Subject: Small robot arm for our classroom sets

Hello,

We sell electronics kits to schools and want to add a small servo-driven robot arm with a claw, in bright colours like the rest of our range. Pupils aged 12 and up will build it, program it and drop it now and then. We expect to sell 300 a year. It is a cheap product, and the price decides whether a school buys one or ten.

The arm should pick things off the table, swing them across and put them down. It has to carry 20 g, reach at least 170 mm from its turning axis to the middle of the grip, and swing through at least 150 degrees. The claw must open to 50 mm and also hold a playing card. A block picked up flat must be put down flat, inside the 30 mm circles on our exercise mat.

Our controller is fixed. It has four servo outputs (50 Hz pulses) on 0.64 mm square pins at 2.54 mm pitch. Its supply gives 6 V and up to 4 A, and we plan for 21 W at the arm. The servo plugs should stay together at the edge of the base, where a pupil can lift them out.

The base, plugs included, must fit in 110 by 130 mm. The arm should weigh under 250 g without the controller. It works indoors, on a desk, and may be fixed to a board. It must go together with hand tools and without glue, so that a broken piece can be changed.

Our maker is a small workshop with printers, a router, a laser cutter, a lathe and a drill press. It buys in mouldings, sheet metal, machined parts and catalogue hardware from local firms.

Regards,
Schools product manager

---

**What the classroom asks of the arm**

Four outputs allow four driven axes: base, shoulder, elbow and claw. Nothing is left for a wrist drive, yet a block must keep its attitude. The hard case is 20 g at full reach, because every gram beyond the shoulder is paid for there. I rate each servo at half its stall torque.

**Getting the reach from two cheap bars**

1. *Arm lengths.* The shoulder sits 18 mm ahead of the base axis and 49 mm above the table. The upper arm is 80 mm and the forearm 95 mm, and the claw always points 50° down. With the upper arm 28° forward and the forearm 37° down, the grip is at 18 + 37.6 + 75.9 + 38.6 = 170 mm and about 11 mm above the table, near the middle of a 20 mm block. The arm stretches to about 190 mm before the elbow linkage folds.

2. *Elbow drive.* A servo at the elbow would hold the wrist load directly. Claw and payload are about 63 g, so 0.62 N × 95 mm = 0.059 N m, two thirds of a small servo's 0.09 N m rating. I put the servo on the turret instead, with a 23 mm crank, a 77 mm push link and a 53 mm tail on the forearm. The tail force is then about 1.1 N and the crank torque about 0.026 N m with the links square. The price is that crank and link fold at 54 mm, which limits the reach.

3. *Level claw.* A fifth servo has no output, and 9 g at the wrist would add about 0.014 N m at the shoulder. Two parallelograms do the job: 80 by 33.6 mm along the upper arm and 95 by 34.2 mm along the forearm, joined by a triangle at the elbow.

4. *Shoulder torque.* At full reach the push link also swings the forearm down as the upper arm leans, so the wrist drops about 0.16 m per radian. 0.62 N × 0.16 m = 0.10 N m, and the bars bring it to an estimated 0.11 to 0.13 N m. A 13 g metal-geared servo stalls at 0.22 N m and is rated at 0.11. It moves the load but should not wait with it out there. The controller's program has to draw a waiting load in to 170 mm near the table, where it asks about 0.06 N m plus the bars. A larger servo would cost more and weigh more.

**A turret that hangs on its own servo**

5. *Base.* The servo hangs shaft down under a deck, with its horn screwed to the fixed pedestal. Case and turret turn together through 180°. A separate bearing ring would be stiffer but adds pieces and cost, so the servo's bush carries the turret. Two posts end 0.4 mm above the pedestal and catch a knock near the middle of the swing.

6. *Shoulder.* The servo drives the near upper bar. A web ties this to the far bar, and an outrigger carries that to a second bearing in the far wall.

**One servo, two jaws**

7. A single moving jaw would push the block away before gripping it. I gear two jaws one to one with module 2 sectors on pivots 20 mm apart. A 7.2 mm crank and a 23 mm link drive a 12 mm lever on one jaw. Near shut the linkage multiplies torque by 1.8: 0.09 × 1.8 / 2 / 0.0425 m gives about 1.9 N at each pad. The servo travels 100° and the jaws need about 84. The rest takes up play and presses on a card.

**Flat plates, because 300 a year pays for no tools**

8. *Acrylic.* Moulding would need a tool for each of 44 shapes. Laser-cut 3 mm sheet needs none, and a broken piece is simply cut again. The shape must then be flat: tabs and slots locate the plates, with 0.3 mm of play across the sheet and 0.15 mm along the cut width.

9. *Threads.* Nineteen shapes have M3 holes tapped in the sheet. Such a thread bears about 500 N, and in normal work no pivot carries more than 30 N. Tightening governs: 0.1 N m pulls 170 N, but 0.3 N m would strip it, so the kit needs a torque-limiting key. Where a screw meets a plate edge-on, a T-slot traps a nut.

10. *Pivots.* Each screw passes 3.2 mm holes in one or more plates and threads into another. A nylon patch or a nut keeps the end play as set.

11. *The exception.* The plug holder needs deep pockets, so it is printed in PA12 powder.

**Bought**

- Two 13 g metal-geared servos (base, shoulder) and two 9 g plastic-geared ones (elbow, claw), with four single-arm horns
- 45 M3 screws, nine M3 nuts, six washers, six nylon sleeves
- 2 mm screws and square nuts for servos and horns
- Servo plugs, extensions for the servos' leads, and three cable ties
- A board with four M4 screws, four resettable fuses and two resistors

**Leads**

The leads loop behind the turret with slack for the whole swing. The claw's lead runs along the inside of the near forearm bar and has an extra bight for the arm's reach. The base servo's spare length goes round a cleat.

**Made in the workshop**

- Cut all plates and tap the marked holes.
- Drill and tap the claw plate's two slanted holes in a jig.
- Print the plug holder with its pockets up.

**Built by the pupil**

1. Centre the servos. Bolt the base servo to its deck, add posts and back plate, and draw the floor down on them.
2. Build the arm on the shoulder servo's wall and slide it into the floor from the front.
3. Add far wall, front plate, strut and side frame.
4. Build the elbow drive with its wall, close that side, and join the push link to the tail.
5. Screw the horn to the pedestal and the pedestal to the base, and add cable guide, plug holder and cleat. Push the turret on, and drive the centre screw from below.
6. Build the claw, mesh the jaws, and hang it on three screws.
7. Lay and tie the leads and stand the plugs in their holder.
8. Screw the base to its board before the arm first moves.

Nothing is glued or riveted, so any piece comes out again; only the ties have to be cut.

**Check against the brief**

| Target | Verdict |
|---|---|
| Reach 170 mm | Met, about 190 mm |
| Swing 150° | Met, 180° |
| Carry 20 g | To be tested at full reach: up to 60 % of stall, for moving only |
| Claw opens 50 mm | Met, about 56 mm at the inner end of the pads and 71 mm near the tips |
| Holds a card | To be tested; the servo has about 16° in hand |
| Block stays flat | To be tested; the linkage keeps the tilt, but play in its pivots disturbs it |
| Inside a 30 mm circle | Missed with a 20 mm block: its corners leave 15 − 14 = 1 mm for an estimated error of 5 to 10 mm, still to be tested. Question to the buyer: is it enough if the block's middle lies inside? |
| Base 110 × 130 mm | Met, 95 × 117 mm with the plug holder |
| Under 250 g | Met by estimate, 215 g without the board |
| 4 A at 6 V | Met: 2 × 1 A + 2 × 0.7 A × 6/4.8 = 3.75 A with all four stalled |
| 21 W | Missed by 1.5 W with all four stalled; 22.5 W. The elbow's and the claw's extensions each need a resistor that makes 1.5 Ω together with the fuse: 6 × (2 × 1 + 2 × 6 / (4.8 / 0.7 + 1.5)) = 20.6 W, to be measured. The stalled servo then keeps 4.9 V of the 4.8 V it needs |
| Controller's pins, plugs at the edge | Met: contacts at 2.54 mm for 0.64 mm pins; the plugs stand at least 6 mm out of the holder |
| Hand tools, no glue | Met with torque-limiting 2 and 2.5 mm hex keys, a cross-head screwdriver, a 5.5 mm spanner and cutters for the ties |
| Cheap | Not costed; to be priced, board included, before release |
| Survives drops | Not shown: acrylic is brittle. Drop tests must show which plates need a tougher material |
| Bright colours | Met, 40 of the 44 plate shapes are yellow |

**Weak spots**

- Loose on the desk the arm tips at long reach. Four 4.5 mm holes take M4 screws into a board. The kit must include this board; its size against tipping has to be worked out, and it adds to the price.
- The base servo's bush is the turret's only bearing. Its tilt and wear at full reach have to be worked out, and a bearing ring added if they are too large.
- There are no brakes, so the arm sags slowly without power. Switching off is the only stop. Whether the controller has a switch in reach is still to be asked of the buyer; if not, its supply lead needs one.
- Shoulder, elbow and table can collide, and only the controller's program keeps them apart. Pupils write that program, and a jammed servo heats with up to 6 W: each of the four servos needs a resettable fuse in its extension, chosen by test to trip at a stall but not while the arm moves 20 g at full reach.
- Near full opening the claw's linkage multiplies torque almost sixfold, so a claw that stalls there can break a gear tooth. The tooth's strength has to be worked out for this, and the gears routed from aluminium if it falls short.

**It can still tip and overheat**

Board, fuses and resistors are not yet in the model that follows. No kit is released without all three.

design.py (build123d, millimetres) builds the pieces and their assembly, and ends with product, the parts list, where each made piece names the folder of its shop programs. Its other words: bodies: what moves as one, the first standing still; joins: how the copies of a body hold; joints: a tree, each at 0 in the pose drawn; flexible: thin and springy; loops: pins that close a linkage; couples: gears, screws, belts and cables; cables: drawn only; order: each copy with the way it comes from, and how far; show: about six seconds of the product at work; stands: false if it is held, hung or bolted down; mounted: what a wall, door or bench holds; in_place: wound, tied or threaded where it sits; yearly: how many are made in a year; spec: the ratings, loads, sizes and flows of such a product; drives: what moves each axis; tools: tool points with their payload. Part 1 of 2:

FILE: design.py
"""Pocket-size robot arm of laser-cut acrylic: base, shoulder, elbow and claw, each on a micro servo."""
import math
from collections import namedtuple

from build123d import *


# ---------------------------------------------------------------- sheet and fasteners
T = 3  # every plate
M3, M2 = 3, 2  # an M3 thread tapped in the sheet bears 500 N; its screw is drawn up to 0.1 N m (170 N), and no pivot carries over 30 N
CLEAR_D = 3.2  # an M3 screw passes or turns
SMALL_D, SMALL_HEAD_D = 2.2, 4.3  # a 2 mm screw passes, and its head
BITE_D = 1.6  # in horns and ears, for the 2 mm screws from the servo's bag
FIT = 0.3  # of a sheet, nut or servo in its opening: the sheet's thickness strays by 0.24
CUT_FIT = 0.15  # between two cut edges
PLAY = 0.3  # between two plates of a pivot
HEAD_PLAY = 0.1  # under a pivot's head
LEAD_IN = 0.5  # on the corners of each tab
TAB, SMALL_TAB = 6, 4
NUT_AF, NUT_H = 5.5, 2.4  # ISO 4032, M3
EAR_NUT_AF, EAR_NUT_H = 4, 1.2  # DIN 562, M2: square, so that the servo's case keeps it from turning
WASHER_D, WASHER_T = 7, 0.5  # ISO 7089, M3
NUT_SEAT, T_SLOT = 3, 8  # from a plate's edge to its trapped nut, and to the slot's end
SPACER_D, SLEEVE_D, SLEEVE_L, SHORT_SLEEVE_L = 7, 6, 6, 4
LAYER = T + PLAY  # from one plate of a pivot to the next

# ---------------------------------------------------------------- micro servos; z = 0 under the ears, the output on the z axis, the nose toward +x
Servo = namedtuple("Servo", "length width down up")
BLACK, BLUE = Servo(23, 12, 14.5, 5.5), Servo(21, 13, 12, 10)
NOSE = 6  # from the output to the near end of the case
EAR_T, EAR_L, EAR_HOLE = 2.5, 4.7, 2.5
FLANGE, FLANGE_OFF, FLANGE_PITCH, NOSE_EAR = (5, 17), -1.7, 10.5, (4.2, 7)  # a blue servo has a wide flange with two holes at its tail, and a small ear at its nose
LEAD_STEP = (10, 2.5, 9)  # on its flank
BOSS_D, BOSS_H, GEAR_COVER_D, GEAR_COVER_AT = 11.6, 4, 5.6, -6.6
SPLINE_D, SPLINE_H, SPLINE_TEETH, SHAFT_IN, SPLINE_TAP = 4.8, 3.5, 21, 5, 7.5
HORN_CAP, HORN_T, HORN_HUB_D, HORN_REACH = 1.2, 1.5, 7, 14
HORN_RADII = (6, 8, 10, 12)  # the holes that a horn comes with
BLACK_HORN, BLUE_HORN = (servo.up + BOSS_H + SPLINE_H + HORN_CAP for servo in (BLACK, BLUE))  # the horn's outer face
BLACK_EARS = [(NOSE + EAR_HOLE, 0), (NOSE - BLACK.length - EAR_HOLE, 0)]
BLUE_EARS = [(NOSE + EAR_HOLE, 0), *[(NOSE - BLUE.length - EAR_HOLE, FLANGE_OFF + k * FLANGE_PITCH / 2) for k in (-1, 1)]]
WIRE_D = 1.2
BLACK_LEAD, BLUE_LEAD = (NOSE, 0, 4 - BLACK.down), (-9, -BLUE.width / 2 - LEAD_STEP[1], 3 - BLUE.down)  # where each comes out
VOLTS = 6
SPEED = 500  # degrees a second
BLUE_STALL, BLACK_STALL = 0.18, 0.22  # N m

# ---------------------------------------------------------------- base and pedestal
BASE_W, BASE_FRONT, BASE_BACK, BASE_R = 95, -50, 56, 5
BASE_STEP = (-20, 50)  # the rear edge steps in beside the plugs
BASE_HOLE_D = 4.5
BENCH_HOLES = [(x, y) for x in (-39, 39) for y in (-42.5, 35)]  # for M4 screws
SPARE_HOLES = [(-16, 44.5), (-9, 49)]
AXIS = (8, -24)  # the base axis
PEDESTAL = [(-9.5, -37.5, 4), (32.5, -37.5, 4), (32.5, 24, 4), (-12, 18.5, 4), (-19, -4, 50)]
PEDESTAL_TOP = 2 * T
PEDESTAL_SCREWS = [(-12, -3.5), (27.5, -33), (22, 18)]
PEDESTAL_HOLE = (-9.5, 13.5)
GUIDE = [(-5, 37, 3), (6, 33.5, 10), (28, 33.5, 3), (28, 57, 3), (-5, 57, 3)]
GUIDE_SLOTS, GUIDE_SLOT = [(2, 52.5), (13, 52.5)], (8, 3.5)
GUIDE_SCREWS = [(24.5, y) for y in (37.5, 52)]
CLEAT_TIP, CLEAT_TIP_R, CLEAT_AT, CLEAT_R = (0, 39.5), 3.5, (15.5, 40), 5.5
TONGUE = (-30, 66)  # of the base plate under the plug holder: its near edge and its end
HOLDER_SCREW = (-26, 63)
PLUG, PIN_PITCH, PIN = (2.5, 7.6, 14), 2.54, 0.64  # servo plug for 2.54 mm pins
HOLDER_WALL, HOLDER_TOP, HOLDER_FOOT, HOLDER_FAR = 1.1, 12, -33, -22
LOW_PLUGS, HIGH_PLUGS = (-32.8, 53.8, 4.2), (-25.8, 55.1, 8)  # the middle of each pair's pocket, and its floor
BUNDLE_D, TIE_W, TIE_T = 4.5, 2.5, 0.8

# ---------------------------------------------------------------- turret: x across from the claw's middle plane, y back from the base axis
YAW = 5
AXIS_X = -7.5  # the base axis
SHOULDER, CRANK_AXIS = (-18, 49), (-29, 77)
# The layers across the arm, each by its near face
SIDE_X = 7.6  # inner faces of the wrist side pieces
SHORT_BAR_X = SIDE_X + LAYER
TRIANGLE_X = SIDE_X
FAR_BAR_X = TRIANGLE_X - LAYER
OUTRIGGER_X = FAR_BAR_X + T
FAR_WALL_X = OUTRIGGER_X + LAYER
REAR_LINK_X = FAR_WALL_X - SHORT_SLEEVE_L - HEAD_PLAY - T  # a sleeve and a washer hold it off the outrigger, which swings past it
DOUBLER_X = -SHORT_BAR_X - T
LONG_BAR_X = DOUBLER_X - T
NEAR_BAR_X = LONG_BAR_X - LAYER
SHOULDER_HORN_X = NEAR_BAR_X - HORN_T
SERVO_WALL_X = SHOULDER_HORN_X + BLACK_HORN
PUSH_LINK_X = LONG_BAR_X - SLEEVE_L - 0.5 - T  # it passes the heads and tips of the screws in the near bar
CRANK_X = PUSH_LINK_X - LAYER
BRACKET_X = CRANK_X - BLUE_HORN + EAR_T
NEAR_WALL_X = BRACKET_X + T + SLEEVE_L
# Under the floor: the base servo hangs from the deck, and its horn is fast to the pedestal
DECK_Z = PEDESTAL_TOP + BLACK_HORN
DECK_MID, DECK_TOP = DECK_Z + T / 2, DECK_Z + T
DECK_HALF, DECK_END, DECK_TAB = 9, 15, 5
DECK_SCREWS = [(x, 10) for x in (-16, 2)]  # they draw the deck up by the tab behind each, and with it post and back plate against the floor; the back plate holds their nuts
POST_GAP = 0.4  # over the pedestal: the posts catch a knock before the servo's shaft bends
POST_OUT = HORN_REACH + 0.5  # from the base axis
NEAR_POST_X, FAR_POST_X = AXIS_X - POST_OUT - T, AXIS_X + POST_OUT
POST_Y, POST_W, POST_SLOT_W, POST_SLOT = -2.5, 12, 3.6, (19.5, 30)
TOE_HALF, TOE_TOP, FAR_POST_TOP, FAR_POST_TAB_Z = 5, 14, 26.5, 16
BACK_Y, BACK_NEAR, BACK_BOTTOM, BACK_TAB_X = 13, -21, 11, -8  # the back plate's front face, near edge, lower edge and tab
FLOOR_Z = 42.5
FLOOR_MID, FLOOR_TOP = FLOOR_Z + T / 2, FLOOR_Z + T
FLOOR_BACK, FLOOR_TAB_Y, FLOOR_WING = 19, 16, -8.5
FLOOR_BAY = (-22.5, -11.5)  # open for the shoulder's hub and servo
# The front: a plate, and before it the strut and the side frame
FRONT_Y = -24.5  # the plate's rear face
STRUT_Y = FRONT_Y - T
STRUT_Z, STRUT_END, STRUT_SLOT = (39.5, 48.5), 7, 6
STRUT_MID = sum(STRUT_Z) / 2
STRUT_SCREWS = [(x, STRUT_MID) for x in (-19.5, -1.5)]
GUARD = [(5, 41.5), (14, 40, 14), (27, 44.3), (26, 47), (14, 43, 11), (5, 44.5)]  # the curved arm
FRONT_NEAR, FRONT_TOP, FRONT_FOOT = -15.3, 68, (-23.5, 47.5)
FRONT_SCREW, FRAME_SCREW = (SERVO_WALL_X + T / 2, 63.5), (-1.5, 52.5)
FRAME = [(-6, STRUT_Z[1]), (STRUT_END, STRUT_Z[1]), (STRUT_END, 59.5, 4), (15.5, 60.5, 1), (15.5, 54, 2), (22, 47.5), (26, 47.2), (27, 50, 1), (21, 66.5, 3), (-2.5, 67.5, 2),
         (-2.5, 60, 2), (-6, 58, 2)]
NEAR_SCREWS, NEAR_TAB = [(y, FLOOR_MID) for y in (-23, -13)], -18
BRACKET_SCREWS = [(-35.5, 89), (-26, 58)]
BRACKET = [(-28, 83), (-28, 87, 2), (-33, 97, 2), (-39.5, 97.5, 2), (-53.5, 83, 8), (-53.5, 65.5, 6), (-47.5, 59.5, 1.5), (-38, 63, 3), (-31, 62, 3), (-28, 53, 3), (-21, 56, 3),
           (-17.5, 70, 3), (-17.5, 80, 2), (-24, 80)]
NEAR_WALL = [(STRUT_Y - T - 2, STRUT_Z[0], 1), (FLOOR_WING, STRUT_Z[0], 2), (FLOOR_WING, 50, 3), (-20, 60, 5), (-21, 68, 2), (-33, 69, 3), (-39, 74, 2), (-39, 80, 2), (-31.5, 84.5, 2), (-31.5, 92.5, 3),
             (-38.5, 92.5, 3), (-44, 82, 5), (-44, 72, 5), (STRUT_Y - T - 2, 60, 5)]  # behind the bracket, and round the servo's boss
FAR_SCREW_Z, FAR_WALL_BACK = 31, 22
SERVO_WALL_BACK, SERVO_WALL_SPINE = 0, -6.5

# ---------------------------------------------------------------- arm
UPPER_ARM, FOREARM = 80, 95
DROOP, PITCH = 28, 50
TAIL, TAIL_BEND = 53, 6
CRANK, PUSH_LINK = 23, 77
CRANK_SWING = (-100, 40)  # from pointing straight back
BAR_W, HUB_R, HEAD_R = 11, 6.2, 6
LINK_W, LINK_END_R, FRONT_LINK_W = 8, 4.3, 6
PUSH_LINK_W, PUSH_LINK_HOLE = 8.6, 16
LOBE_R, SHOULDER_HORN_LAG, CRANK_HORN_LAG = 3.5, 30, 70  # a horn lies on a lobe behind its lever, where its screws pass clear
# The upper bars lie along x from the shoulder, with y forward; the web stands just behind the near one
WEB_Y = -BAR_W / 2 - CUT_FIT - T / 2
WEB_FROM, WEB_TO, WEB_NEAR_TO = 22.6, 68, 58  # it swings over the front plate, and under the forearm's tail
WEB_SCREW, NEAR_WEB_TABS, FAR_WEB_TABS = 33, (26, 55), (27.5, 62)
WEB_SLOT, WEB_NOTCH = (-7.6, 44, 12, 5), 2.2  # across, along, length, width; and the notch in its foot, which takes a tie
WEB_LUG_R = 4.2
BAR_RELIEF = (1.7, 13)  # the near bar's front edge, so far along, lies down on the strut
COTTER_X, COTTER_AT, COTTER_R = FAR_BAR_X - SHORT_SLEEVE_L - T, (48.5, -2.5), 4.2
FAR_BAR = [(WEB_FROM, 4.5, 2), (84.5, 4.5, 4), (84.5, -8.5, 3), (72, -9.5), (WEB_TO, -10.5, 3), (WEB_FROM, -10.5, 1)]
FAR_BAR_SLOT = ((71, -2), 6, 2.4)  # middle, length, width
# The outrigger bends round the side frame to the shoulder's second bearing
OUTRIGGER_R, OUTRIGGER_TO, OUTRIGGER_SCREW = 29.3, 40.5, (37, -1.8)
OUTRIGGER = [(-2.5, -3.3), (10.5, -31), (40, -31), (40, 1.5), (WEB_FROM, 1.5, 1), (WEB_FROM + 0.4, -7, 15), (15.5, -17.5, 1), (12, -17.5, 1), (4, -1)]
LEVEL_REAR = (31, 13)  # the rear link's pins, from shoulder and elbow
REAR_LINK = [(0, 4), (26, 4, 10), (36, 0, 5), (46, 0, 5), (61, 7, 10), (72, 7, 10), (UPPER_ARM, 4), (UPPER_ARM, -1.5), (62, -1.5, 10), (47, -7.5, 10), (34, -7.5, 10), (22, -4, 10), (0, -4)]  # its bow clears the front plate
LEVEL_PIN = (9.1, -33)  # the front link's pin on the wrist, forward and up in the claw's frame
TRIANGLE_RIM, TRIANGLE_WINDOW = 4.2, [(13, -3, 0.8), (22, 1.5, 0.8), (17, -9, 0.8)]
TAIL_R = 5
# The forearm bars hang a little below the line of their pivots, and narrow to pass the claw
LONG_BAR = [(-FOREARM, 5.5), (-FOREARM, -5.5), (-82, -6), (-76, -9, 10), (0, -10, 20), (51.5, -10.5), (53, -2), (5, 0.5), (-4, 5.5)]
SHORT_BAR = [(-FOREARM, 2), (-FOREARM, -4.3), (-82, -5.5, 10), (-72, -12.5, 10), (-7, -12, 8), (0, -4.3), (0, 2), (-8, -2, 10), (-80, -0.5, 20)]
SLOT_LINE = -1.5
LONG_BAR_SLOTS = [(28, 13), (73, 15)]  # from the elbow, length
LONG_BAR_HOLES = [(13, -4.5), (-54, -4)]
WRIST_R, DOUBLER_SCREW = 5.5, (10.5, -1.5)

# ---------------------------------------------------------------- claw: x to the near side, y forward, z up from the wrist axis
CLAW_SERVO = (-3.5, -3)  # y of the output, z of the ears
COLLAR_TOP = CLAW_SERVO[1] - EAR_T
CLAW_PLATE_TOP = COLLAR_TOP - T
CLAW_PLATE_Z = CLAW_PLATE_TOP - T
COLLAR_SCREW, COLLAR_BACK, COLLAR_FRONT, COLLAR_LUG = (0, -26.5), -25.5, 7.5, (13.4, -16)
LUG_R, SIDE_TAB = 5, 6.8
SIDE_TAB_FROM, SIDE_TAB_TO = LEVEL_PIN[0] - SIDE_TAB / 2, LEVEL_PIN[0] + SIDE_TAB / 2
CLAMP_AT, CLAMP_TILT = (8.5, -5.8), 30  # the clamp plate's rear lower edge; it lies so much flatter than the claw
CLAMP_L, CLAMP_HALF, CLAMP_EAR, CLAMP_NOTCH = 9.3, 17, 6, 1.7
CLAMP_SCREWS = [(x, 4.6) for x in (-12.3, 12.3)]
CHEEK_X, CHEEK_TAB_AT, CHEEK_TAB, CHEEK_FRONT, CHEEK_NOSE = 15.5, 14, 4.6, 16.3, (24, 3)  # a cheek stops the finger's heel, and its nose holds that down
WRIST_BRACKET = [(4.5, CLAW_PLATE_Z), (3, -16, 3), (-8, -13.5, 1), (-10, -15.5, 1), (-5, -21.5), (0.5, -26.5, 1), (8.5, -18.5, 1), (SIDE_TAB_TO, -18.5, 2), (SIDE_TAB_TO, CLAW_PLATE_Z)]  # it locks the near side in, and guards the crank
WRIST_BRACKET_SCREW = (LEVEL_PIN[0], -15.2)
MODULE, TEETH, PRESSURE, ADDENDUM, DEDENDUM, BACKLASH = 2, 10, 20, 0.8, 1.15, 0.3  # stub teeth
JAW_PIVOT = (MODULE * TEETH / 2, 22)
JAW_OPEN = 44
CLAW_FRONT = (10.5, 33.5)  # the straight bar under the jaws: half its width, and its front edge
GEAR_Z = CLAW_PLATE_TOP + PLAY
FINGER_Z = GEAR_Z + T
STRIP_Z, STRIP = FINGER_Z + LAYER, (29, 10)
# A jaw as it lies when shut, from its pivot: x outward, y forward
JAW_HUB_R, JAW_LOBE_R, GEAR_LOBE_R, GRIP = 4.5, 4, 3.2, 0.1 - JAW_PIVOT[0]
JAW_SCREWS = [(-4.8, 9.5), (4.7, 15.3)]
FINGER = [(3, -3), (13.5, 6, 1.5), (11.5, 8.5, 1), (8.5, 8), (8.8, 34, 2), (GRIP + 1.5, 48, 0.5), (GRIP, 47, 0.5), (GRIP, 36.5), (-5, 33), (-6, 29.5),
          (-1, 28.5), (-2, 26.5), (-1, 15), (-4, 15), (-4.5, 12), (-5, 7), (-4, 0)]
GEAR_ARM = [(3, -3), (8.2, 8, 3), (8.2, 23, 2), (-0.5, 23, 1), (-1, 13), (-5, 9), (-4, 0)]
IDLE_TEETH, DRIVEN_TEETH = (-53, -17, 19), (-35, 1, 37)  # degrees ahead of the line of centres
CLAW_CRANK, CLAW_LINK, CLAW_LINK_W, CLAW_LINK_BOW, CLAW_PIN_R = 7.2, 23, 5, 0.6, 3.4
LEVER, LEVER_LAG = 12, JAW_OPEN / 2  # the lever's pin: from the jaw's pivot, and degrees behind the line of centres
CLAW_TRAVEL = 100  # of the servo: the last degrees lie past shut, and take up the play of pins and teeth, so that the pads press on a card
CLAW_HORN_LEAD, CLAW_HORN_W = 135, 6  # the horn's arm ahead of the crank's pin, and the width of the crank under it
LEVER_Z = GEAR_Z - SHORT_SLEEVE_L - T
CLAW_CRANK_Z = CLAW_SERVO[1] - BLUE_HORN - T
CLAW_LINK_Z = CLAW_CRANK_Z + LAYER
GRIP_POINT = JAW_PIVOT[1] + 42.5


# ---------------------------------------------------------------- geometry of the pose
def polar(r, angle, at=(0, 0)):
    return at[0] + r * math.cos(math.radians(angle)), at[1] + r * math.sin(math.radians(angle))


def bearing(a, b):
    return math.degrees(math.atan2(b[1] - a[1], b[0] - a[0]))


def turned(p, angle, at=(0, 0)):
    return polar(math.hypot(*p), bearing((0, 0), p) + angle, at)


def crank_angle(axis, crank, link, end, side):
    """Where a crank points when its link reaches `end`."""
    d = math.dist(axis, end)
    return bearing(axis, end) + side * math.degrees(math.acos((crank**2 + d**2 - link**2) / (2 * crank * d)))


def claw_crank_angle(opening):
    """The claw crank's angle and the lever's pin, in the claw's frame, with each jaw open by so many degrees."""
    x, y = turned(LEVER_PIN, -opening, JAW_PIVOT)
    return crank_angle((0, CLAW_SERVO[0]), CLAW_CRANK, CLAW_LINK, (-x, y), 1), (-x, y)


def under_clamp(along):
    """A point of the clamp plate's underside, forward and up in the claw's frame."""
    return polar(along, CLAMP_TILT, CLAMP_AT)


ELBOW = polar(UPPER_ARM, 90, SHOULDER)
WRIST = polar(-FOREARM, DROOP, ELBOW)
AT_WRIST, AT_ELBOW = (-FOREARM, 0), (UPPER_ARM, 0)  # on a forearm bar, and on an upper bar
TAIL_END = polar(TAIL, -TAIL_BEND)  # on the long forearm bar
TAIL_PIN = turned(TAIL_END, DROOP, ELBOW)
CRANK_ANGLE = crank_angle(CRANK_AXIS, CRANK, PUSH_LINK, TAIL_PIN, -1)
CRANK_PIN = polar(CRANK, CRANK_ANGLE, CRANK_AXIS)
ANCHOR = turned(LEVEL_REAR, 0, SHOULDER)
LEVEL_FRONT = turned((-LEVEL_PIN[0], LEVEL_PIN[1]), PITCH)
LEVER_PIN = polar(LEVER, 180 + LEVER_LAG)
CLAW_ANGLE, LEVER_END = claw_crank_angle(JAW_OPEN)
CLAW_CRANK_PIN = polar(CLAW_CRANK, CLAW_ANGLE, (0, CLAW_SERVO[0]))
CLAW_SWING = claw_crank_angle(0)[0] - CLAW_ANGLE
JAW_PIVOTS = [(k * JAW_PIVOT[0], JAW_PIVOT[1]) for k in (1, -1)]
CLAMP = Pos(0, *CLAMP_AT) * Rot(CLAMP_TILT, 0, 0)  # in the claw's frame
FAR_SCREW = (BACK_Y + T / 2, FAR_SCREW_Z)
# Two screws hold each horn to its plate; the outer one carries 22 N at most
HORN_HOLES = [(HORN_RADII[1], 0), (HORN_RADII[-1], 0)]
BASE_HORN_HOLES = [turned(p, 90, AXIS) for p in HORN_HOLES]
SHOULDER_HORN_HOLES = [turned(p, -SHOULDER_HORN_LAG) for p in HORN_HOLES]
CRANK_HORN_HOLES = [turned(p, -CRANK_HORN_LAG) for p in HORN_HOLES]
CLAW_HORN_HOLES = [turned(p, CLAW_HORN_LEAD) for p in HORN_HOLES]
CLAW_EARS = [(x, -y) for x, y in BLUE_EARS]  # that servo hangs output down


# ---------------------------------------------------------------- sketch features
class Outline(BaseSketchObject):
    """A polygon through corners (x, y), or (x, y, radius) where they are rounded."""

    def __init__(self, *corners, mode=Mode.ADD):
        face = Face(Wire.make_polygon([c[:2] for c in corners]))
        for x, y, r in (c for c in corners if len(c) == 3):
            face = face.fillet_2d(r, [face.vertices().sort_by_distance((x, y, 0))[0]])
        super().__init__(face if face.normal_at().Z > 0 else -face, mode=mode)


def block(x0, y0, x1, y1, r=0, mode=Mode.ADD):
    Outline(*[(*p, r) if r else p for p in ((x0, y0), (x1, y0), (x1, y1), (x0, y1))], mode=mode)


def symmetric(*half):
    Outline(*half, *[(-x, *rest) for x, *rest in half[::-1]])


def disc(r, *places):
    with Locations(*places):
        Circle(r)


def holes(d, *places):
    with Locations(*places):
        Circle(d / 2, mode=Mode.SUBTRACT)


def strip(a, b, width, mode=Mode.ADD):
    with Locations(((a[0] + b[0]) / 2, (a[1] + b[1]) / 2)):
        SlotCenterToCenter(math.dist(a, b), width, rotation=bearing(a, b), mode=mode)


def tabs(way, *places, width=TAB, length=T):
    """Tabs that stand out from an edge in the direction `way`, with a lead-in."""
    w = width / 2
    with Locations(*[Location(p, way) for p in places]):
        Outline((-1, -w), (length - LEAD_IN, -w), (length, LEAD_IN - w), (length, w - LEAD_IN), (length - LEAD_IN, w), (-1, w))


def mortises(along, *places, width=TAB):
    with Locations(*places):
        Rectangle(width + CUT_FIT, T + FIT, rotation=along, mode=Mode.SUBTRACT)


def t_slots(way, *places):
    """Slots that run in from an edge in the direction `way`, each with a pocket for an M3 nut."""
    with Locations(*[Location(p, way) for p in places]):
        block(-1, -CLEAR_D / 2, T_SLOT, CLEAR_D / 2, mode=Mode.SUBTRACT)
        block(NUT_SEAT, -(NUT_AF + FIT) / 2, NUT_SEAT + NUT_H + FIT, (NUT_AF + FIT) / 2, mode=Mode.SUBTRACT)


def servo_seat(servo, output, nose, ears):
    """The window for a servo's case, whose nose points in the direction `nose`, and the holes for the screws in its ears."""
    with Locations(polar(NOSE - servo.length / 2, nose, output)):
        Rectangle(servo.length + FIT, servo.width + FIT, rotation=nose, mode=Mode.SUBTRACT)
    holes(SMALL_D, *[turned(p, nose, output) for p in ears])


class Sector(BaseSketchObject):
    """Involute teeth at these angles ahead of -x, on their wedge; each flank is one arc and a radial root."""

    def __init__(self, angles):
        pitch = MODULE * TEETH / 2
        base, tip, root = pitch * math.cos(math.radians(PRESSURE)), pitch + ADDENDUM * MODULE, pitch - DEDENDUM * MODULE
        involute = lambda r: math.tan(math.acos(base / r)) - math.acos(base / r)
        half = lambda r: math.degrees((math.pi * MODULE - BACKLASH) / (4 * pitch) + involute(pitch) - involute(max(r, base)))
        edges, last = [], (0, 0)
        for angle in angles:
            rear, front = ([polar(r, 180 - angle + side * half(r)) for r in (root, base, (pitch + tip) / 2, tip)] for side in (1, -1))
            edges += [Edge.make_line(last, rear[0]), Edge.make_line(*rear[:2]), Edge.make_three_point_arc(*rear[1:]), Edge.make_line(rear[3], front[3]),
                      Edge.make_three_point_arc(*front[:0:-1]), Edge.make_line(front[1], front[0])]
            last = front[0]
        face = Face(Wire([*edges, Edge.make_line(last, (0, 0))]))
        super().__init__(face if face.normal_at().Z > 0 else -face)


# ---------------------------------------------------------------- base and pedestal
def make_base_plate():
    with BuildPart() as plate:
        with BuildSketch():
            w = BASE_W / 2
            Outline((-w, BASE_FRONT, BASE_R), (w, BASE_FRONT, BASE_R), (w, BASE_BACK, BASE_R), (BASE_STEP[0], BASE_BACK), (BASE_STEP[0], TONGUE[1], 3), (*TONGUE, 3),
                    (TONGUE[0], BASE_STEP[1]), (-w, BASE_STEP[1], BASE_R))
            holes(BASE_HOLE_D, *BENCH_HOLES, *SPARE_HOLES)
            holes(M3, *PEDESTAL_SCREWS, *GUIDE_SCREWS, HOLDER_SCREW)
            holes(CLEAR_D, CLEAT_AT)  # for the tip of that screw
            strip(AXIS, BASE_HORN_HOLES[-1], SPACER_D, Mode.SUBTRACT)  # round the heads of the horn's screws
        extrude(amount=T)
    return plate.part


def make_pedestal_plate():
    with BuildPart() as plate:
        with BuildSketch():
            Outline(*PEDESTAL)
            holes(CLEAR_D, *PEDESTAL_SCREWS, PEDESTAL_HOLE)
            holes(SMALL_D, AXIS, *BASE_HORN_HOLES)  # the centre screw clamps the horn's hub on it
        extrude(amount=T)
    return plate.part


def make_cable_guide():
    with BuildPart() as guide:
        with BuildSketch():
            Outline(*GUIDE)
            with Locations(*GUIDE_SLOTS):
                RectangleRounded(*GUIDE_SLOT, 1, mode=Mode.SUBTRACT)
            holes(CLEAR_D, *GUIDE_SCREWS)
            holes(M3, CLEAT_AT)
        extrude(amount=T)
    return guide.part


def make_lead_cleat():
    """The spare length of the base servo's lead is looped round it."""
    with BuildPart() as cleat:
        with BuildSketch():
            (x0, y), (x1, _) = CLEAT_TIP, CLEAT_AT
            Outline((x0 - CLEAT_TIP_R, y - CLEAT_TIP_R + 0.5, 3), (x1 + CLEAT_R, y - CLEAT_R, 4), (x1 + CLEAT_R, y + CLEAT_R + 1, 4), (x0 - CLEAT_TIP_R, y + CLEAT_TIP_R, 3))
            holes(CLEAR_D, CLEAT_AT)
        extrude(amount=T)
    return cleat.part


def make_plug_holder():
    """It keeps the four plugs, two low and two high, at the base's edge for the controller's cable."""
    pair = (2 * PLUG[0] + FIT, PLUG[1] + FIT)
    with BuildPart() as holder:
        with BuildSketch(Plane.XY.offset(T)):  # on the tongue
            Outline((HOLDER_FOOT, BASE_STEP[1]), (HOLDER_FAR, BASE_STEP[1]), (HOLDER_FAR, TONGUE[1] + 1, 3), (HOLDER_FOOT, TONGUE[1] + 1, 3))
            holes(CLEAR_D, HOLDER_SCREW)
        extrude(amount=T)
        with BuildSketch(Plane.XY.offset(T)):  # the foot beside it
            block(HOLDER_FOOT, BASE_STEP[1] + FIT, TONGUE[0] - FIT, TONGUE[1] - 2 * T)
        extrude(amount=-T)
        for (x, y, z), angle, top in ((LOW_PLUGS, 90, HOLDER_TOP), (HIGH_PLUGS, 0, HOLDER_TOP + 1)):
            with BuildSketch(Plane.XY.offset(min(z - HOLDER_WALL, 2 * T))):
                with Locations(Location((x, y), angle)):
                    RectangleRounded(*[side + 2 * HOLDER_WALL for side in pair], 0.6)
            extrude(amount=top - min(z - HOLDER_WALL, 2 * T))
        for (x, y, z), angle in ((LOW_PLUGS, 90), (HIGH_PLUGS, 0)):
            with Locations(Location((x, y, z), angle)):
                Box(*pair, PLUG[2], align=UP, mode=Mode.SUBTRACT)
    return holder.part


# ---------------------------------------------------------------- turret
def make_servo_deck():
    near = NEAR_POST_X + T
    with BuildPart() as deck:
        with BuildSketch():
            Outline((near, -DECK_HALF, 3), (DECK_END, -DECK_HALF, 1.5), (DECK_END, DECK_HALF, 1.5), (FAR_POST_X - CUT_FIT, DECK_HALF), (FAR_POST_X - CUT_FIT, BACK_Y), (near, BACK_Y, 1))
            tabs(180, (near, POST_Y), width=DECK_TAB)
            tabs(90, *[(x, BACK_Y) for x, _ in DECK_SCREWS])
            servo_seat(BLACK, (AXIS_X, 0), 180, BLACK_EARS)
            holes(CLEAR_D, *DECK_SCREWS)
        extrude(amount=T)
    return deck.part


def make_near_post():
    with BuildPart() as post:
        with BuildSketch():
            block(POST_Y - POST_W / 2, PEDESTAL_TOP + POST_GAP, POST_Y + POST_W / 2, FLOOR_Z, r=0.5)
            tabs(90, (POST_Y, FLOOR_Z))
            strip(*[(POST_Y, z) for z in POST_SLOT], POST_SLOT_W, Mode.SUBTRACT)
            mortises(0, (POST_Y, DECK_MID), width=DECK_TAB)
        extrude(amount=T)
    return post.part


def make_far_post():
    """Its toe reaches under the servo."""
    foot, spine = PEDESTAL_TOP + POST_GAP, BLACK.width / 2 + 0.5
    with BuildPart() as post:
        with BuildSketch():
            Outline((-TOE_HALF, foot, 0.5), (TOE_HALF, foot, 0.5), (TOE_HALF, foot + T), (BACK_Y, BACK_BOTTOM), (BACK_Y, FAR_POST_TOP, 1), (spine, FAR_POST_TOP, 1), (spine, TOE_TOP, 0.5),
                    (-TOE_HALF, TOE_TOP))
            block(0, DECK_Z - FIT / 2, DECK_HALF + CUT_FIT, DECK_TOP + FIT / 2, mode=Mode.SUBTRACT)
            tabs(0, (BACK_Y, FAR_POST_TAB_Z))
        extrude(amount=T)
    return post.part


def make_back_plate():
    with BuildPart() as plate:
        with BuildSketch():
            Outline((BACK_NEAR, BACK_BOTTOM, 2), (FAR_WALL_X + T, BACK_BOTTOM, 2), (FAR_WALL_X + T, FAR_POST_TOP), (FAR_WALL_X, FAR_POST_TOP), (FAR_WALL_X, FLOOR_Z), (BACK_NEAR, FLOOR_Z))
            tabs(90, (BACK_TAB_X, FLOOR_Z))
            mortises(0, *[(x, DECK_MID) for x, _ in DECK_SCREWS])
            mortises(90, (FAR_POST_X + T / 2, FAR_POST_TAB_Z))
            t_slots(180, (FAR_WALL_X, FAR_SCREW_Z))
        extrude(amount=T)
    return plate.part


def make_turret_floor():
    near, slot = NEAR_WALL_X + T, OUTRIGGER_X - PLAY
    with BuildPart() as floor:
        with BuildSketch():
            Outline((near, STRUT_Y), (FRONT_FOOT[0] - FIT, STRUT_Y), (FRONT_FOOT[0] - FIT, FRONT_Y + FIT), (FLOOR_BAY[0], FRONT_Y + FIT), FLOOR_BAY, (slot, FLOOR_BAY[1], 1), (slot, BACK_Y - 1),
                    (FAR_WALL_X, BACK_Y - 1), (FAR_WALL_X, FLOOR_BACK + 1), (BACK_NEAR, FLOOR_BACK + 1, 4), (NEAR_POST_X - T, POST_W / 2, 4), (NEAR_POST_X - T, FLOOR_WING + 1, 2), (near, FLOOR_WING + 0.5))
            block(SERVO_WALL_X - FIT / 2, FLOOR_BAY[1] - 1, SERVO_WALL_X + T + FIT / 2, SERVO_WALL_SPINE, mode=Mode.SUBTRACT)
            tabs(180, (near, NEAR_TAB), width=SMALL_TAB)
            tabs(0, (FAR_WALL_X, FLOOR_TAB_Y))
            t_slots(0, *[(near, y) for y, _ in NEAR_SCREWS])
            mortises(90, (NEAR_POST_X + T / 2, POST_Y))
            mortises(0, (BACK_TAB_X, BACK_Y + T / 2))
            holes(CLEAR_D, *DECK_SCREWS)
        extrude(amount=T)
    return floor.part


def make_servo_wall():
    """It straddles the floor, and stands on the deck's front edge."""
    ear = SHOULDER[1] + BLACK_EARS[1][0]
    with BuildPart() as wall:
        with BuildSketch():
            Outline((FRONT_Y, FRONT_TOP), (FRONT_Y, SHOULDER[1]), (SHOULDER[0] - 2.6, SHOULDER[1]), (SHOULDER[0] - 2.6, ear - 2.6, 2), (-DECK_HALF - 1, ear - 2.6, 1), (-DECK_HALF, DECK_TOP),
                    (SERVO_WALL_SPINE, DECK_TOP), (SERVO_WALL_SPINE, FLOOR_Z - 7), (SERVO_WALL_BACK, FLOOR_Z - 5, 2), (SERVO_WALL_BACK, FLOOR_TOP + 6, 3), (FRONT_Y + T_SLOT + 5, FRONT_TOP, 3))
            block(SERVO_WALL_SPINE, FLOOR_Z, SERVO_WALL_BACK + 1, FLOOR_TOP + FIT, mode=Mode.SUBTRACT)
            servo_seat(BLACK, SHOULDER, 90, BLACK_EARS)
            block(FRONT_Y - 1, FLOOR_Z, SHOULDER[0], SHOULDER[1] + NOSE + FIT / 2, mode=Mode.SUBTRACT)  # the window is open to the front
            t_slots(0, (FRONT_Y, FRONT_SCREW[1]))
        extrude(amount=T)
    return wall.part


def make_far_wall():
    with BuildPart() as wall:
        with BuildSketch():
            Outline((SHOULDER[0], SHOULDER[1] - LINK_END_R), (BACK_Y - 5, FLOOR_Z - 3, 6), (BACK_Y - 3, FAR_POST_TOP, 1), (FAR_WALL_BACK, FAR_POST_TOP, 3), (FAR_WALL_BACK, FLOOR_TOP + 8, 8),
                    (ANCHOR[0] + 5, ANCHOR[1] + 7, 5), (ANCHOR[0] - 18, ANCHOR[1] + 3, 8), (SHOULDER[0], SHOULDER[1] + LINK_END_R))
            disc(LINK_END_R, SHOULDER)
            mortises(0, (FLOOR_TAB_Y, FLOOR_MID))
            holes(CLEAR_D, SHOULDER, FAR_SCREW)
            holes(M3, ANCHOR)
        extrude(amount=T)
    return wall.part


def make_near_wall():
    with BuildPart() as wall:
        with BuildSketch():
            Outline(*NEAR_WALL)
            mortises(0, (NEAR_TAB, FLOOR_MID), width=SMALL_TAB)
            mortises(90, (STRUT_Y - T / 2, STRUT_MID), width=SMALL_TAB)
            holes(CLEAR_D, *NEAR_SCREWS)
            holes(M3, *BRACKET_SCREWS)
        extrude(amount=T)
    return wall.part


def make_servo_bracket():
    with BuildPart() as bracket:
        with BuildSketch():
            Outline(*BRACKET)
            servo_seat(BLUE, CRANK_AXIS, 0, BLUE_EARS)
            holes(CLEAR_D, *BRACKET_SCREWS)
        extrude(amount=T)
    return bracket.part


def make_front_strut():
    near, (x, z) = NEAR_WALL_X + T, STRUT_SCREWS[0]
    with BuildPart() as strut:
        with BuildSketch():
            Outline((near, STRUT_Z[0]), (STRUT_END, STRUT_Z[0], 1), (STRUT_END, STRUT_Z[1]), (near, STRUT_Z[1]))
            Outline(*GUARD)
            tabs(180, (near, STRUT_MID), width=SMALL_TAB)
            strip((x, z), (x + STRUT_SLOT, z), CLEAR_D, Mode.SUBTRACT)
            holes(CLEAR_D, STRUT_SCREWS[1])
        extrude(amount=T)
    return strut.part


def make_front_plate():
    with BuildPart() as plate:
        with BuildSketch():
            Outline((FRONT_FOOT[0], STRUT_Z[0], 1), (STRUT_END, STRUT_Z[0], 1), (STRUT_END, FRONT_TOP, 1), (FRONT_NEAR, FRONT_TOP, 1), (FRONT_NEAR, FRONT_FOOT[1]), (*FRONT_FOOT, 1))
            holes(M3, *STRUT_SCREWS, FRAME_SCREW)
            holes(CLEAR_D, FRONT_SCREW)
        extrude(amount=T)
    return plate.part


def make_side_frame():
    """It stands on the strut, and with the strut's curved arm makes a hoop that guards the shoulder's far bearing."""
    with BuildPart() as frame:
        with BuildSketch():
            Outline(*FRAME)
            holes(CLEAR_D, FRAME_SCREW)
        extrude(amount=T)
    return frame.part


# ---------------------------------------------------------------- arm: each bar lies along x from its first pivot
def make_near_upper_bar():
    """The horn lies on its outer face, and the horn's hub passes through it."""
    w, (edge, relief) = BAR_W / 2, BAR_RELIEF
    with BuildPart() as bar:
        with BuildSketch():
            Outline((0, edge), (relief, edge, 2), (relief + 4, w, 3), (UPPER_ARM, w), (UPPER_ARM, -w), (WEB_FROM, -w), (relief - 2, -w - 4, 3), (0, -w))
            disc(HUB_R, (0, 0))
            disc(HEAD_R, AT_ELBOW)
            strip((NEAR_WEB_TABS[0] - 0.5, WEB_Y), (WEB_SCREW, WEB_Y), 2 * WEB_LUG_R)
            mortises(0, (NEAR_WEB_TABS[0], WEB_Y), width=SMALL_TAB)
            holes(HORN_HUB_D + 0.2, (0, 0))
            holes(SMALL_D, *SHOULDER_HORN_HOLES)
            holes(CLEAR_D, (WEB_SCREW, WEB_Y), AT_ELBOW)
        extrude(amount=T)
    return bar.part


def make_far_upper_bar():
    at, length, width = FAR_BAR_SLOT
    with BuildPart() as bar:
        with BuildSketch():
            Outline(*FAR_BAR)
            mortises(0, *[(x, WEB_Y) for x in FAR_WEB_TABS])
            with Locations(at):
                RectangleRounded(width, length, 0.5, mode=Mode.SUBTRACT)
            holes(CLEAR_D, AT_ELBOW, OUTRIGGER_SCREW)
            holes(M3, COTTER_AT)
        extrude(amount=T)
    return bar.part


def make_outrigger():
    with BuildPart() as outrigger:
        with BuildSketch():
            Outline(*OUTRIGGER)
            Circle(OUTRIGGER_R, mode=Mode.INTERSECT)
            block(WEB_FROM + 0.5, WEB_Y - 3.5, OUTRIGGER_TO, OUTRIGGER[3][1], r=1)
            disc(LINK_END_R, (0, 0))
            mortises(0, (FAR_WEB_TABS[0], WEB_Y))
            holes(M3, (0, 0), OUTRIGGER_SCREW)
        extrude(amount=T)
    return outrigger.part


def make_upper_arm_web():
    near, far = NEAR_BAR_X + T, FAR_BAR_X
    x, along, length, width = WEB_SLOT
    with BuildPart() as web:
        with BuildSketch():
            Outline((near, WEB_FROM), (far, WEB_FROM), (far, WEB_TO), (DOUBLER_X + 1, WEB_TO, 2), (DOUBLER_X + 1, WEB_NEAR_TO, 1), (near, WEB_NEAR_TO))
            tabs(180, *[(near, y) for y in NEAR_WEB_TABS], width=SMALL_TAB)
            tabs(0, (far, FAR_WEB_TABS[0]), length=2 * T)
            tabs(0, (far, FAR_WEB_TABS[1]))
            t_slots(0, (near, WEB_SCREW))
            mortises(90, (COTTER_X + T / 2, COTTER_AT[0]))
            with Locations((x, along)):
                SlotOverall(length, width, rotation=90, mode=Mode.SUBTRACT)
            strip((x, along), (x, along - length / 2 - 1), WEB_NOTCH, Mode.SUBTRACT)
        extrude(amount=T)
    return web.part


def make_web_cotter():
    """Screwed to the far bar across a sleeve, it keeps the web's tabs home."""
    (x, y), face = COTTER_AT, WEB_Y + T / 2
    with BuildPart() as cotter:
        with BuildSketch():
            Outline((x - COTTER_R - 1, face), (x - COTTER_R - 2, y + COTTER_R, 4), (x + COTTER_R, y + COTTER_R, 4), (x + 2 * COTTER_R, face))
            tabs(-90, (x, face))
            holes(CLEAR_D, COTTER_AT)
        extrude(amount=T)
    return cotter.part


def make_elbow_crank():
    with BuildPart() as crank:
        with BuildSketch():
            Outline((0, -HEAD_R), (CRANK, -LINK_END_R), (CRANK, LINK_END_R), (0, HEAD_R))
            disc(HEAD_R, (0, 0))
            disc(LINK_END_R, (CRANK, 0))
            strip((0, 0), CRANK_HORN_HOLES[-1], 2 * LOBE_R)
            holes(CLEAR_D, (CRANK, 0))
            holes(SMALL_HEAD_D, (0, 0))  # the centre screw's head lies in it, and the push link passes over
            holes(SMALL_D, *CRANK_HORN_HOLES)
        extrude(amount=T)
    return crank.part


def make_push_link():
    with BuildPart() as link:
        with BuildSketch():
            strip((0, 0), (PUSH_LINK, 0), PUSH_LINK_W)
            disc(TAIL_R, (PUSH_LINK, 0))
            holes(M3, (0, 0))
            holes(CLEAR_D, (PUSH_LINK_HOLE, 0), (PUSH_LINK, 0))
        extrude(amount=T)
    return link.part


def make_rear_link():
    with BuildPart() as link:
        with BuildSketch():
            Outline(*REAR_LINK)
            disc(LINK_END_R, (0, 0))
            disc(TAIL_R, AT_ELBOW)
            holes(CLEAR_D, (0, 0), AT_ELBOW)
        extrude(amount=T)
    return link.part


def make_front_link():
    with BuildPart() as link:
        with BuildSketch():
            strip((0, 0), (FOREARM, 0), FRONT_LINK_W)
            disc(LINK_W / 2, (0, 0), (FOREARM, 0))
            holes(CLEAR_D, (0, 0), (FOREARM, 0))
        extrude(amount=T)
    return link.part


def make_levelling_triangle():
    corners = [(0, 0), LEVEL_FRONT, LEVEL_REAR]
    with BuildPart() as triangle:
        with BuildSketch():
            Outline(*corners)
            for a, b in zip(corners, corners[1:] + corners[:1]):
                strip(a, b, 2 * TRIANGLE_RIM)
            disc(WRIST_R, (0, 0), LEVEL_REAR)
            Outline(*TRIANGLE_WINDOW, mode=Mode.SUBTRACT)
            holes(CLEAR_D, (0, 0))
            holes(M3, LEVEL_FRONT, LEVEL_REAR)
        extrude(amount=T)
    return triangle.part


def make_long_forearm_bar():
    with BuildPart() as bar:
        with BuildSketch():
            Outline(*LONG_BAR)
            disc(TAIL_R, TAIL_END)
            disc(HUB_R, (0, 0))
            disc(WRIST_R, AT_WRIST)
            for at, length in LONG_BAR_SLOTS:
                with Locations((-at, SLOT_LINE)):
                    SlotOverall(length, T + FIT, mode=Mode.SUBTRACT)
            holes(M3, (0, 0), TAIL_END)
            holes(CLEAR_D, AT_WRIST, turned(DOUBLER_SCREW, 0, AT_WRIST), *LONG_BAR_HOLES)
        extrude(amount=T)
    return bar.part


def make_short_forearm_bar():
    with BuildPart() as bar:
        with BuildSketch():
            Outline(*SHORT_BAR)
            disc(LINK_END_R, (0, 0))
            disc(TAIL_R, AT_WRIST)
            holes(M3, (0, 0))
            holes(CLEAR_D, AT_WRIST)
        extrude(amount=T)
    return bar.part


def make_wrist_doubler():
    with BuildPart() as doubler:
        with BuildSketch():
            strip((0, 0), DOUBLER_SCREW, LINK_W)
            disc(WRIST_R, (0, 0))
            holes(CLEAR_D, (0, 0))
            holes(M3, DOUBLER_SCREW)
        extrude(amount=T)
    return doubler.part


def make_spacer():
    with BuildPart() as spacer:
        with BuildSketch():
            Circle(SPACER_D / 2)
            holes(CLEAR_D, (0, 0))
        extrude(amount=T)
    return spacer.part


# ---------------------------------------------------------------- claw
def claw_tail():
    """The end of collar and claw plate, behind the servo."""
    strip(COLLAR_SCREW, (0, COLLAR_BACK + T), 2 * JAW_LOBE_R)


def make_claw_plate():
    rail, wing = SIDE_X + T, CHEEK_X + T + 1.6
    with BuildPart() as plate:
        with BuildSketch():
            symmetric((rail, COLLAR_BACK, 2), (rail, SIDE_TAB_FROM - 1.6), (rail + 2, SIDE_TAB_FROM - 1.6, 1), (rail + 2, SIDE_TAB_TO - 3, 1), (wing, CHEEK_TAB_AT - 4, 1.5), (wing, CHEEK_FRONT + 2, 1.5),
                      (JAW_PIVOT[0] + JAW_HUB_R, JAW_PIVOT[1] + 3, 3), (CLAW_FRONT[0], CLAW_FRONT[1] - 3), (*CLAW_FRONT, 1))
            claw_tail()
            servo_seat(BLUE, (0, CLAW_SERVO[0]), 90, CLAW_EARS)
            with Locations(*[turned((x - math.copysign(0.5, x), y), 90, (0, CLAW_SERVO[0])) for x, y in CLAW_EARS]):  # bays for the heads of the servo's screws
                Rectangle(SMALL_HEAD_D, SMALL_HEAD_D + 1, mode=Mode.SUBTRACT)
            mortises(90, *[(k * (SIDE_X + T / 2), LEVEL_PIN[0]) for k in (-1, 1)], width=SIDE_TAB)
            mortises(90, *[(k * (CHEEK_X + T / 2), CHEEK_TAB_AT) for k in (-1, 1)], width=CHEEK_TAB)
            holes(M3, COLLAR_SCREW, *JAW_PIVOTS)
        extrude(amount=T)
        with Locations(*[Pos(0, 0, -CLAW_PLATE_Z) * CLAMP * Pos(*p) for p in CLAMP_SCREWS]):  # drilled square to the clamp plate
            Cylinder(M3 / 2, 4 * T, align=DOWN, mode=Mode.SUBTRACT)
    return plate.part


def make_servo_collar():
    rail = SIDE_X + T
    with BuildPart() as collar:
        with BuildSketch():
            symmetric((rail, COLLAR_BACK, 2), (rail, SIDE_TAB_FROM - FIT), (SIDE_X - FIT, SIDE_TAB_FROM - FIT), (SIDE_X - FIT, COLLAR_FRONT, 1))
            block(SIDE_X, COLLAR_BACK, *COLLAR_LUG, r=1.5)
            claw_tail()
            servo_seat(BLUE, (0, CLAW_SERVO[0]), 90, CLAW_EARS)
            holes(CLEAR_D, COLLAR_SCREW)
            holes(SMALL_D, (rail - 1, (COLLAR_BACK + COLLAR_LUG[1]) / 2))  # for a tie
        extrude(amount=T)
    return collar.part


def make_clamp_plate():
    """It holds the wrist sides and the cheeks down in the claw plate."""
    with BuildPart() as plate:
        with BuildSketch():
            symmetric((CLAMP_HALF, 0, 3), (CLAMP_HALF, CLAMP_EAR), (CHEEK_X - FIT, CLAMP_EAR), (CHEEK_X - FIT, CLAMP_L))
            with Locations(*[(k * (SIDE_X + T / 2), 0) for k in (-1, 1)]):  # these keep the wrist sides upright
                Rectangle(T + FIT, 2 * CLAMP_NOTCH, mode=Mode.SUBTRACT)
            holes(CLEAR_D, *CLAMP_SCREWS)
        extrude(amount=T)
    return plate.part


def wrist_side(leg_end):
    """It stands on the collar and on the claw plate, and its leg passes through that. Its toe lies under the clamp plate, and its neck in that plate's notch."""
    neck = under_clamp(CLAMP_NOTCH - CUT_FIT)
    toe = under_clamp((SIDE_TAB_TO + 1.5 - CLAMP_AT[0]) / math.cos(math.radians(CLAMP_TILT)))
    Outline((-LUG_R, 0), (-LUG_R, COLLAR_TOP, 2), (SIDE_TAB_FROM, COLLAR_TOP), (SIDE_TAB_FROM, leg_end[1]), (SIDE_TAB_TO, leg_end[1]), (SIDE_TAB_TO, CLAW_PLATE_TOP), (toe[0], CLAW_PLATE_TOP), toe, neck,
            polar(T, 90 + CLAMP_TILT, neck), (LUG_R - 1, 0))
    disc(LUG_R, (0, 0))
    disc(SIDE_TAB / 2, leg_end)
    holes(M3, (0, 0), leg_end)


def make_near_wrist_side():
    with BuildPart() as side:
        with BuildSketch():
            wrist_side(WRIST_BRACKET_SCREW)
        extrude(amount=T)
    return side.part

def make_far_wrist_side():
    with BuildPart() as side:
        with BuildSketch():
            wrist_side(LEVEL_PIN)  # the leg for the front link
        extrude(amount=T)
    return side.part


def make_wrist_bracket():
    with BuildPart() as bracket:
        with BuildSketch():
            Outline(*WRIST_BRACKET)
            holes(CLEAR_D, WRIST_BRACKET_SCREW)
        extrude(amount=T)
    return bracket.part


def make_jaw_cheek():
    rise, (tip, top) = under_clamp(CLAMP_EAR + FIT), CHEEK_NOSE
    heel = under_clamp(2)
    with BuildPart() as cheek:
        with BuildSketch():
            Outline((heel[0], CLAW_PLATE_TOP), (CHEEK_FRONT, CLAW_PLATE_TOP), (CHEEK_FRONT, STRIP_Z), (tip, STRIP_Z, 1), (tip, top, 3.5), (rise[0], top, 3.5), rise, heel)
            tabs(-90, (CHEEK_TAB_AT, CLAW_PLATE_TOP), width=CHEEK_TAB)
        extrude(amount=T)
    return cheek.part


def make_jaw_strip():
    with BuildPart() as cover:
        with BuildSketch():
            RectangleRounded(*STRIP, 2)
            holes(CLEAR_D, *[(x, 0) for x, _ in JAW_PIVOTS])
        extrude(amount=T)
    return cover.part


def jaw_root(lobe, inner, outer):
    disc(JAW_HUB_R, (0, 0))
    strip((0, 0), JAW_SCREWS[0], 2 * lobe)
    for d, at in zip((CLEAR_D, inner, outer), ((0, 0), *JAW_SCREWS)):
        holes(d, at)


def make_finger():
    with BuildPart() as finger:
        with BuildSketch():
            Outline(*FINGER)
            jaw_root(JAW_LOBE_R, CLEAR_D, CLEAR_D)
        extrude(amount=T)
    return finger.part


def jaw_gear(teeth, outer):
    with BuildPart() as gear:
        with BuildSketch():
            Sector(teeth)
            Outline(*GEAR_ARM)
            Outline((0, 0), polar(MODULE * (TEETH / 2 - DEDENDUM), 180 - teeth[-1]), JAW_SCREWS[0])
            jaw_root(GEAR_LOBE_R, M3, outer)
        extrude(amount=T)
    return gear.part


def make_idle_jaw_gear():
    return jaw_gear(IDLE_TEETH, M3)


def make_driven_jaw_gear():
    return jaw_gear(DRIVEN_TEETH, CLEAR_D)


def make_jaw_lever():
    """It turns on the jaw's pivot, and the finger's outer screw ties it to the jaw."""
    with BuildPart() as lever:
        with BuildSketch():
            for end in (JAW_SCREWS[1], LEVER_PIN):
                strip((0, 0), end, LINK_W)
            holes(M3, JAW_SCREWS[1], LEVER_PIN)
            holes(CLEAR_D, (0, 0))
        extrude(amount=T)
    return lever.part


def make_claw_crank():
    with BuildPart() as crank:
        with BuildSketch():
            disc(LUG_R, (0, 0))
            strip((0, 0), (CLAW_CRANK, 0), 2 * CLAW_PIN_R)
            strip((0, 0), CLAW_HORN_HOLES[-1], CLAW_HORN_W)
            holes(CLEAR_D, (CLAW_CRANK, 0))
            holes(SMALL_D, (0, 0), *CLAW_HORN_HOLES)
        extrude(amount=T)
    return crank.part


def make_claw_link():
    """It bows outward round the horn's hub."""
    with BuildPart() as link:
        with BuildSketch():
            for end in ((0, 0), (CLAW_LINK, 0)):
                strip(end, (CLAW_CRANK / 2, CLAW_LINK_BOW), CLAW_LINK_W)
            disc(CLAW_PIN_R, (0, 0))
            disc(LINK_W / 2, (CLAW_LINK, 0))
            holes(M3, (0, 0))
            holes(CLEAR_D, (CLAW_LINK, 0))
        extrude(amount=T)
    return link.part


# ---------------------------------------------------------------- bought parts
UP = (Align.CENTER, Align.CENTER, Align.MIN)
DOWN = (Align.CENTER, Align.CENTER, Align.MAX)


def make_servo_case(servo):
    tail, middle, half = NOSE - servo.length, NOSE - servo.length / 2, servo.width / 2
    with BuildPart() as case:
        with BuildSketch(Plane.XY.offset(-servo.down)):
            block(tail, -half, NOSE, half, r=0.8)
        extrude(amount=servo.up + servo.down)
        for z in (5 - servo.down, servo.up - 2.5):  # seams between bottom cover, middle and gear cover
            with BuildSketch(Plane.XY.offset(z)):
                with Locations((middle, 0)):
                    Rectangle(servo.length + 1, servo.width + 1)
                    RectangleRounded(servo.length - 0.5, servo.width - 0.5, 0.6, mode=Mode.SUBTRACT)
            extrude(amount=0.3, mode=Mode.SUBTRACT)
        with BuildSketch():
            if servo is BLUE:
                block(tail - FLANGE[0], FLANGE_OFF - FLANGE[1] / 2, tail + 2, FLANGE_OFF + FLANGE[1] / 2, r=1.5)
                block(0, -NOSE_EAR[1] / 2, NOSE + NOSE_EAR[0], NOSE_EAR[1] / 2, r=2)
                holes(BITE_D, *BLUE_EARS)
            else:
                block(tail - EAR_L, -half, NOSE + EAR_L, half, r=1)
                holes(SMALL_D, *BLACK_EARS)
        extrude(amount=EAR_T)
        with BuildSketch(Plane.XY.offset(servo.up)):
            Circle(BOSS_D / 2)
            strip((0, 0), (GEAR_COVER_AT, 0), GEAR_COVER_D)
        extrude(amount=BOSS_H)
        with Locations((0, 0, servo.up + BOSS_H)):
            Cylinder(SPLINE_D / 2 + 0.05, SHAFT_IN, align=DOWN, mode=Mode.SUBTRACT)  # the output's bush
        with Locations((middle, 0, -servo.down)):
            Box(14, 8, 0.2, align=UP, mode=Mode.SUBTRACT)  # label field
            with GridLocations(servo.length - 3.6, servo.width - 3.6, 2, 2):  # the case's own screws
                Cylinder(1.1, 0.6, align=UP, mode=Mode.SUBTRACT)
        if servo is BLUE:
            with BuildSketch(Plane.XY.offset(-servo.down - 1)):
                block(tail, -half - LEAD_STEP[1], tail + LEAD_STEP[0], 0.5 - half, r=0.8)
            extrude(amount=LEAD_STEP[2])
        with Locations(Location(BLUE_LEAD, 90) if servo is BLUE else BLACK_LEAD):
            Box(3, 3 * WIRE_D + 0.6, WIRE_D + 0.6, mode=Mode.SUBTRACT)  # where the lead comes out
    return case.part


def make_servo_output():
    """With z = 0 on the outer face of its horn."""
    with BuildPart() as output:
        with Locations((0, 0, -HORN_CAP)):
            Cylinder(SPLINE_D / 2, SPLINE_H + SHAFT_IN, align=DOWN)
            with PolarLocations(SPLINE_D / 2, SPLINE_TEETH):
                Box(0.4, 0.3, SPLINE_H - 0.4, align=DOWN, mode=Mode.SUBTRACT)
            Cylinder(M2 / 2, SPLINE_TAP, align=DOWN, mode=Mode.SUBTRACT)
    return output.part


def make_horn():
    with BuildPart() as horn:
        with BuildSketch():
            Outline((0, -3.2), (HORN_REACH, -2.1, 2), (HORN_REACH, 2.1, 2), (0, 3.2))
            holes(BITE_D, *[(r, 0) for r in HORN_RADII])
        extrude(amount=-HORN_T)
        Cylinder(HORN_HUB_D / 2, HORN_CAP + SPLINE_H - 0.5, align=DOWN)
        Hole(SMALL_D / 2)
        with Locations((0, 0, -HORN_CAP)):
            Cylinder(SPLINE_D / 2, SPLINE_H, align=DOWN, mode=Mode.SUBTRACT)
    return horn.part


def make_screw(head, length):
    """M3: "cap" to ISO 4762, "button" to ISO 7380."""
    rim, key, depth = {"cap": ([(2.75, 0), (2.75, 2.7), (2.5, 3), (0, 3)], 2.5, 1.6), "button": ([(2.85, 0), (2.85, 0.25)], 2, 1.1)}[head]
    with BuildPart() as screw:
        with BuildSketch(Plane.XZ):
            with BuildLine():
                Polyline((0, 0), (0, -length), (1.15, -length), (1.5, 0.35 - length), (1.5, 0), *rim)
                if head == "button":
                    RadiusArc(rim[-1], (1.2, 1.65), -3)
                    Polyline((1.2, 1.65), (0, 1.65), (0, 0))
                else:
                    Line(rim[-1], (0, 0))
            make_face()
        revolve(axis=Axis.Z)
        with BuildSketch(screw.faces().sort_by(Axis.Z)[-1]):
            RegularPolygon(key / 2, 6, major_radius=False)
        extrude(amount=-depth, mode=Mode.SUBTRACT)
    return screw.part


def make_small_screw(length, head_d):
    """2 mm, pan head with a cross recess."""
    with BuildPart() as screw:
        with BuildSketch(Plane.XZ):
            Outline((0, -length), (0.75, -length), (1, 0.25 - length), (1, 0), (head_d / 2, 0), (head_d / 2, 1.6, 0.8), (0, 1.6))
        revolve(axis=Axis.Z)
        with Locations((0, 0, 1.6)):
            with PolarLocations(0, 2, angular_range=180):
                Box(2, 0.5, 1, align=DOWN, mode=Mode.SUBTRACT)
    return screw.part


def make_nut():
    r, corner = NUT_AF / 2, 0.6 * NUT_AF
    with BuildPart() as nut:
        with BuildSketch():
            RegularPolygon(r, 6, major_radius=False)
            holes(M3, (0, 0))
        extrude(amount=NUT_H)
        with BuildSketch(Plane.XZ):
            Outline((0, 0), (r, 0), (corner, NUT_H / 6), (corner, NUT_H * 5 / 6), (r, NUT_H), (0, NUT_H))
        revolve(axis=Axis.Z, mode=Mode.INTERSECT)
    return nut.part


def make_ear_nut():
    with BuildPart() as nut:
        Box(EAR_NUT_AF, EAR_NUT_AF, EAR_NUT_H, align=UP)
        Hole(M2 / 2)
    return nut.part


def make_washer():
    with BuildPart() as washer:
        Cylinder(WASHER_D / 2, WASHER_T, align=UP)
        Hole(CLEAR_D / 2)
    return washer.part


def make_sleeve(length):
    with BuildPart() as sleeve:
        Cylinder(SLEEVE_D / 2, length, align=UP)
        chamfer(sleeve.edges().filter_by(GeomType.CIRCLE), 0.2)
        Cylinder(CLEAR_D / 2, length, align=UP, mode=Mode.SUBTRACT)
    return sleeve.part


def make_servo_plug():
    with BuildPart() as plug:
        Box(*PLUG, align=UP)
        chamfer(plug.edges().filter_by(Axis.Z).group_by(Axis.X)[0], 0.5)  # its key
        with Locations(*[(0, k * PIN_PITCH, 0) for k in (-1, 0, 1)]):
            Box(PIN, PIN, 6.5, align=UP, mode=Mode.SUBTRACT)  # spring contacts
            with Locations((0, 0, PLUG[2])):
                Box(1.6, 1.6, 3, align=DOWN, mode=Mode.SUBTRACT)  # the wires' way in
            with Locations((-PLUG[0] / 2, 0, 8.5)):
                Box(0.6, 1.5, 2, align=UP, mode=Mode.SUBTRACT)  # the contacts' latches
    return plug.part


def make_cable_tie():
    with BuildPart() as tie:
        Cylinder(BUNDLE_D / 2 + TIE_T, TIE_W)
        with Locations((BUNDLE_D / 2 + 1.2, 0)):
            Box(2.2, 3, TIE_W + 0.6)
        Hole(BUNDLE_D / 2)
    return tie.part
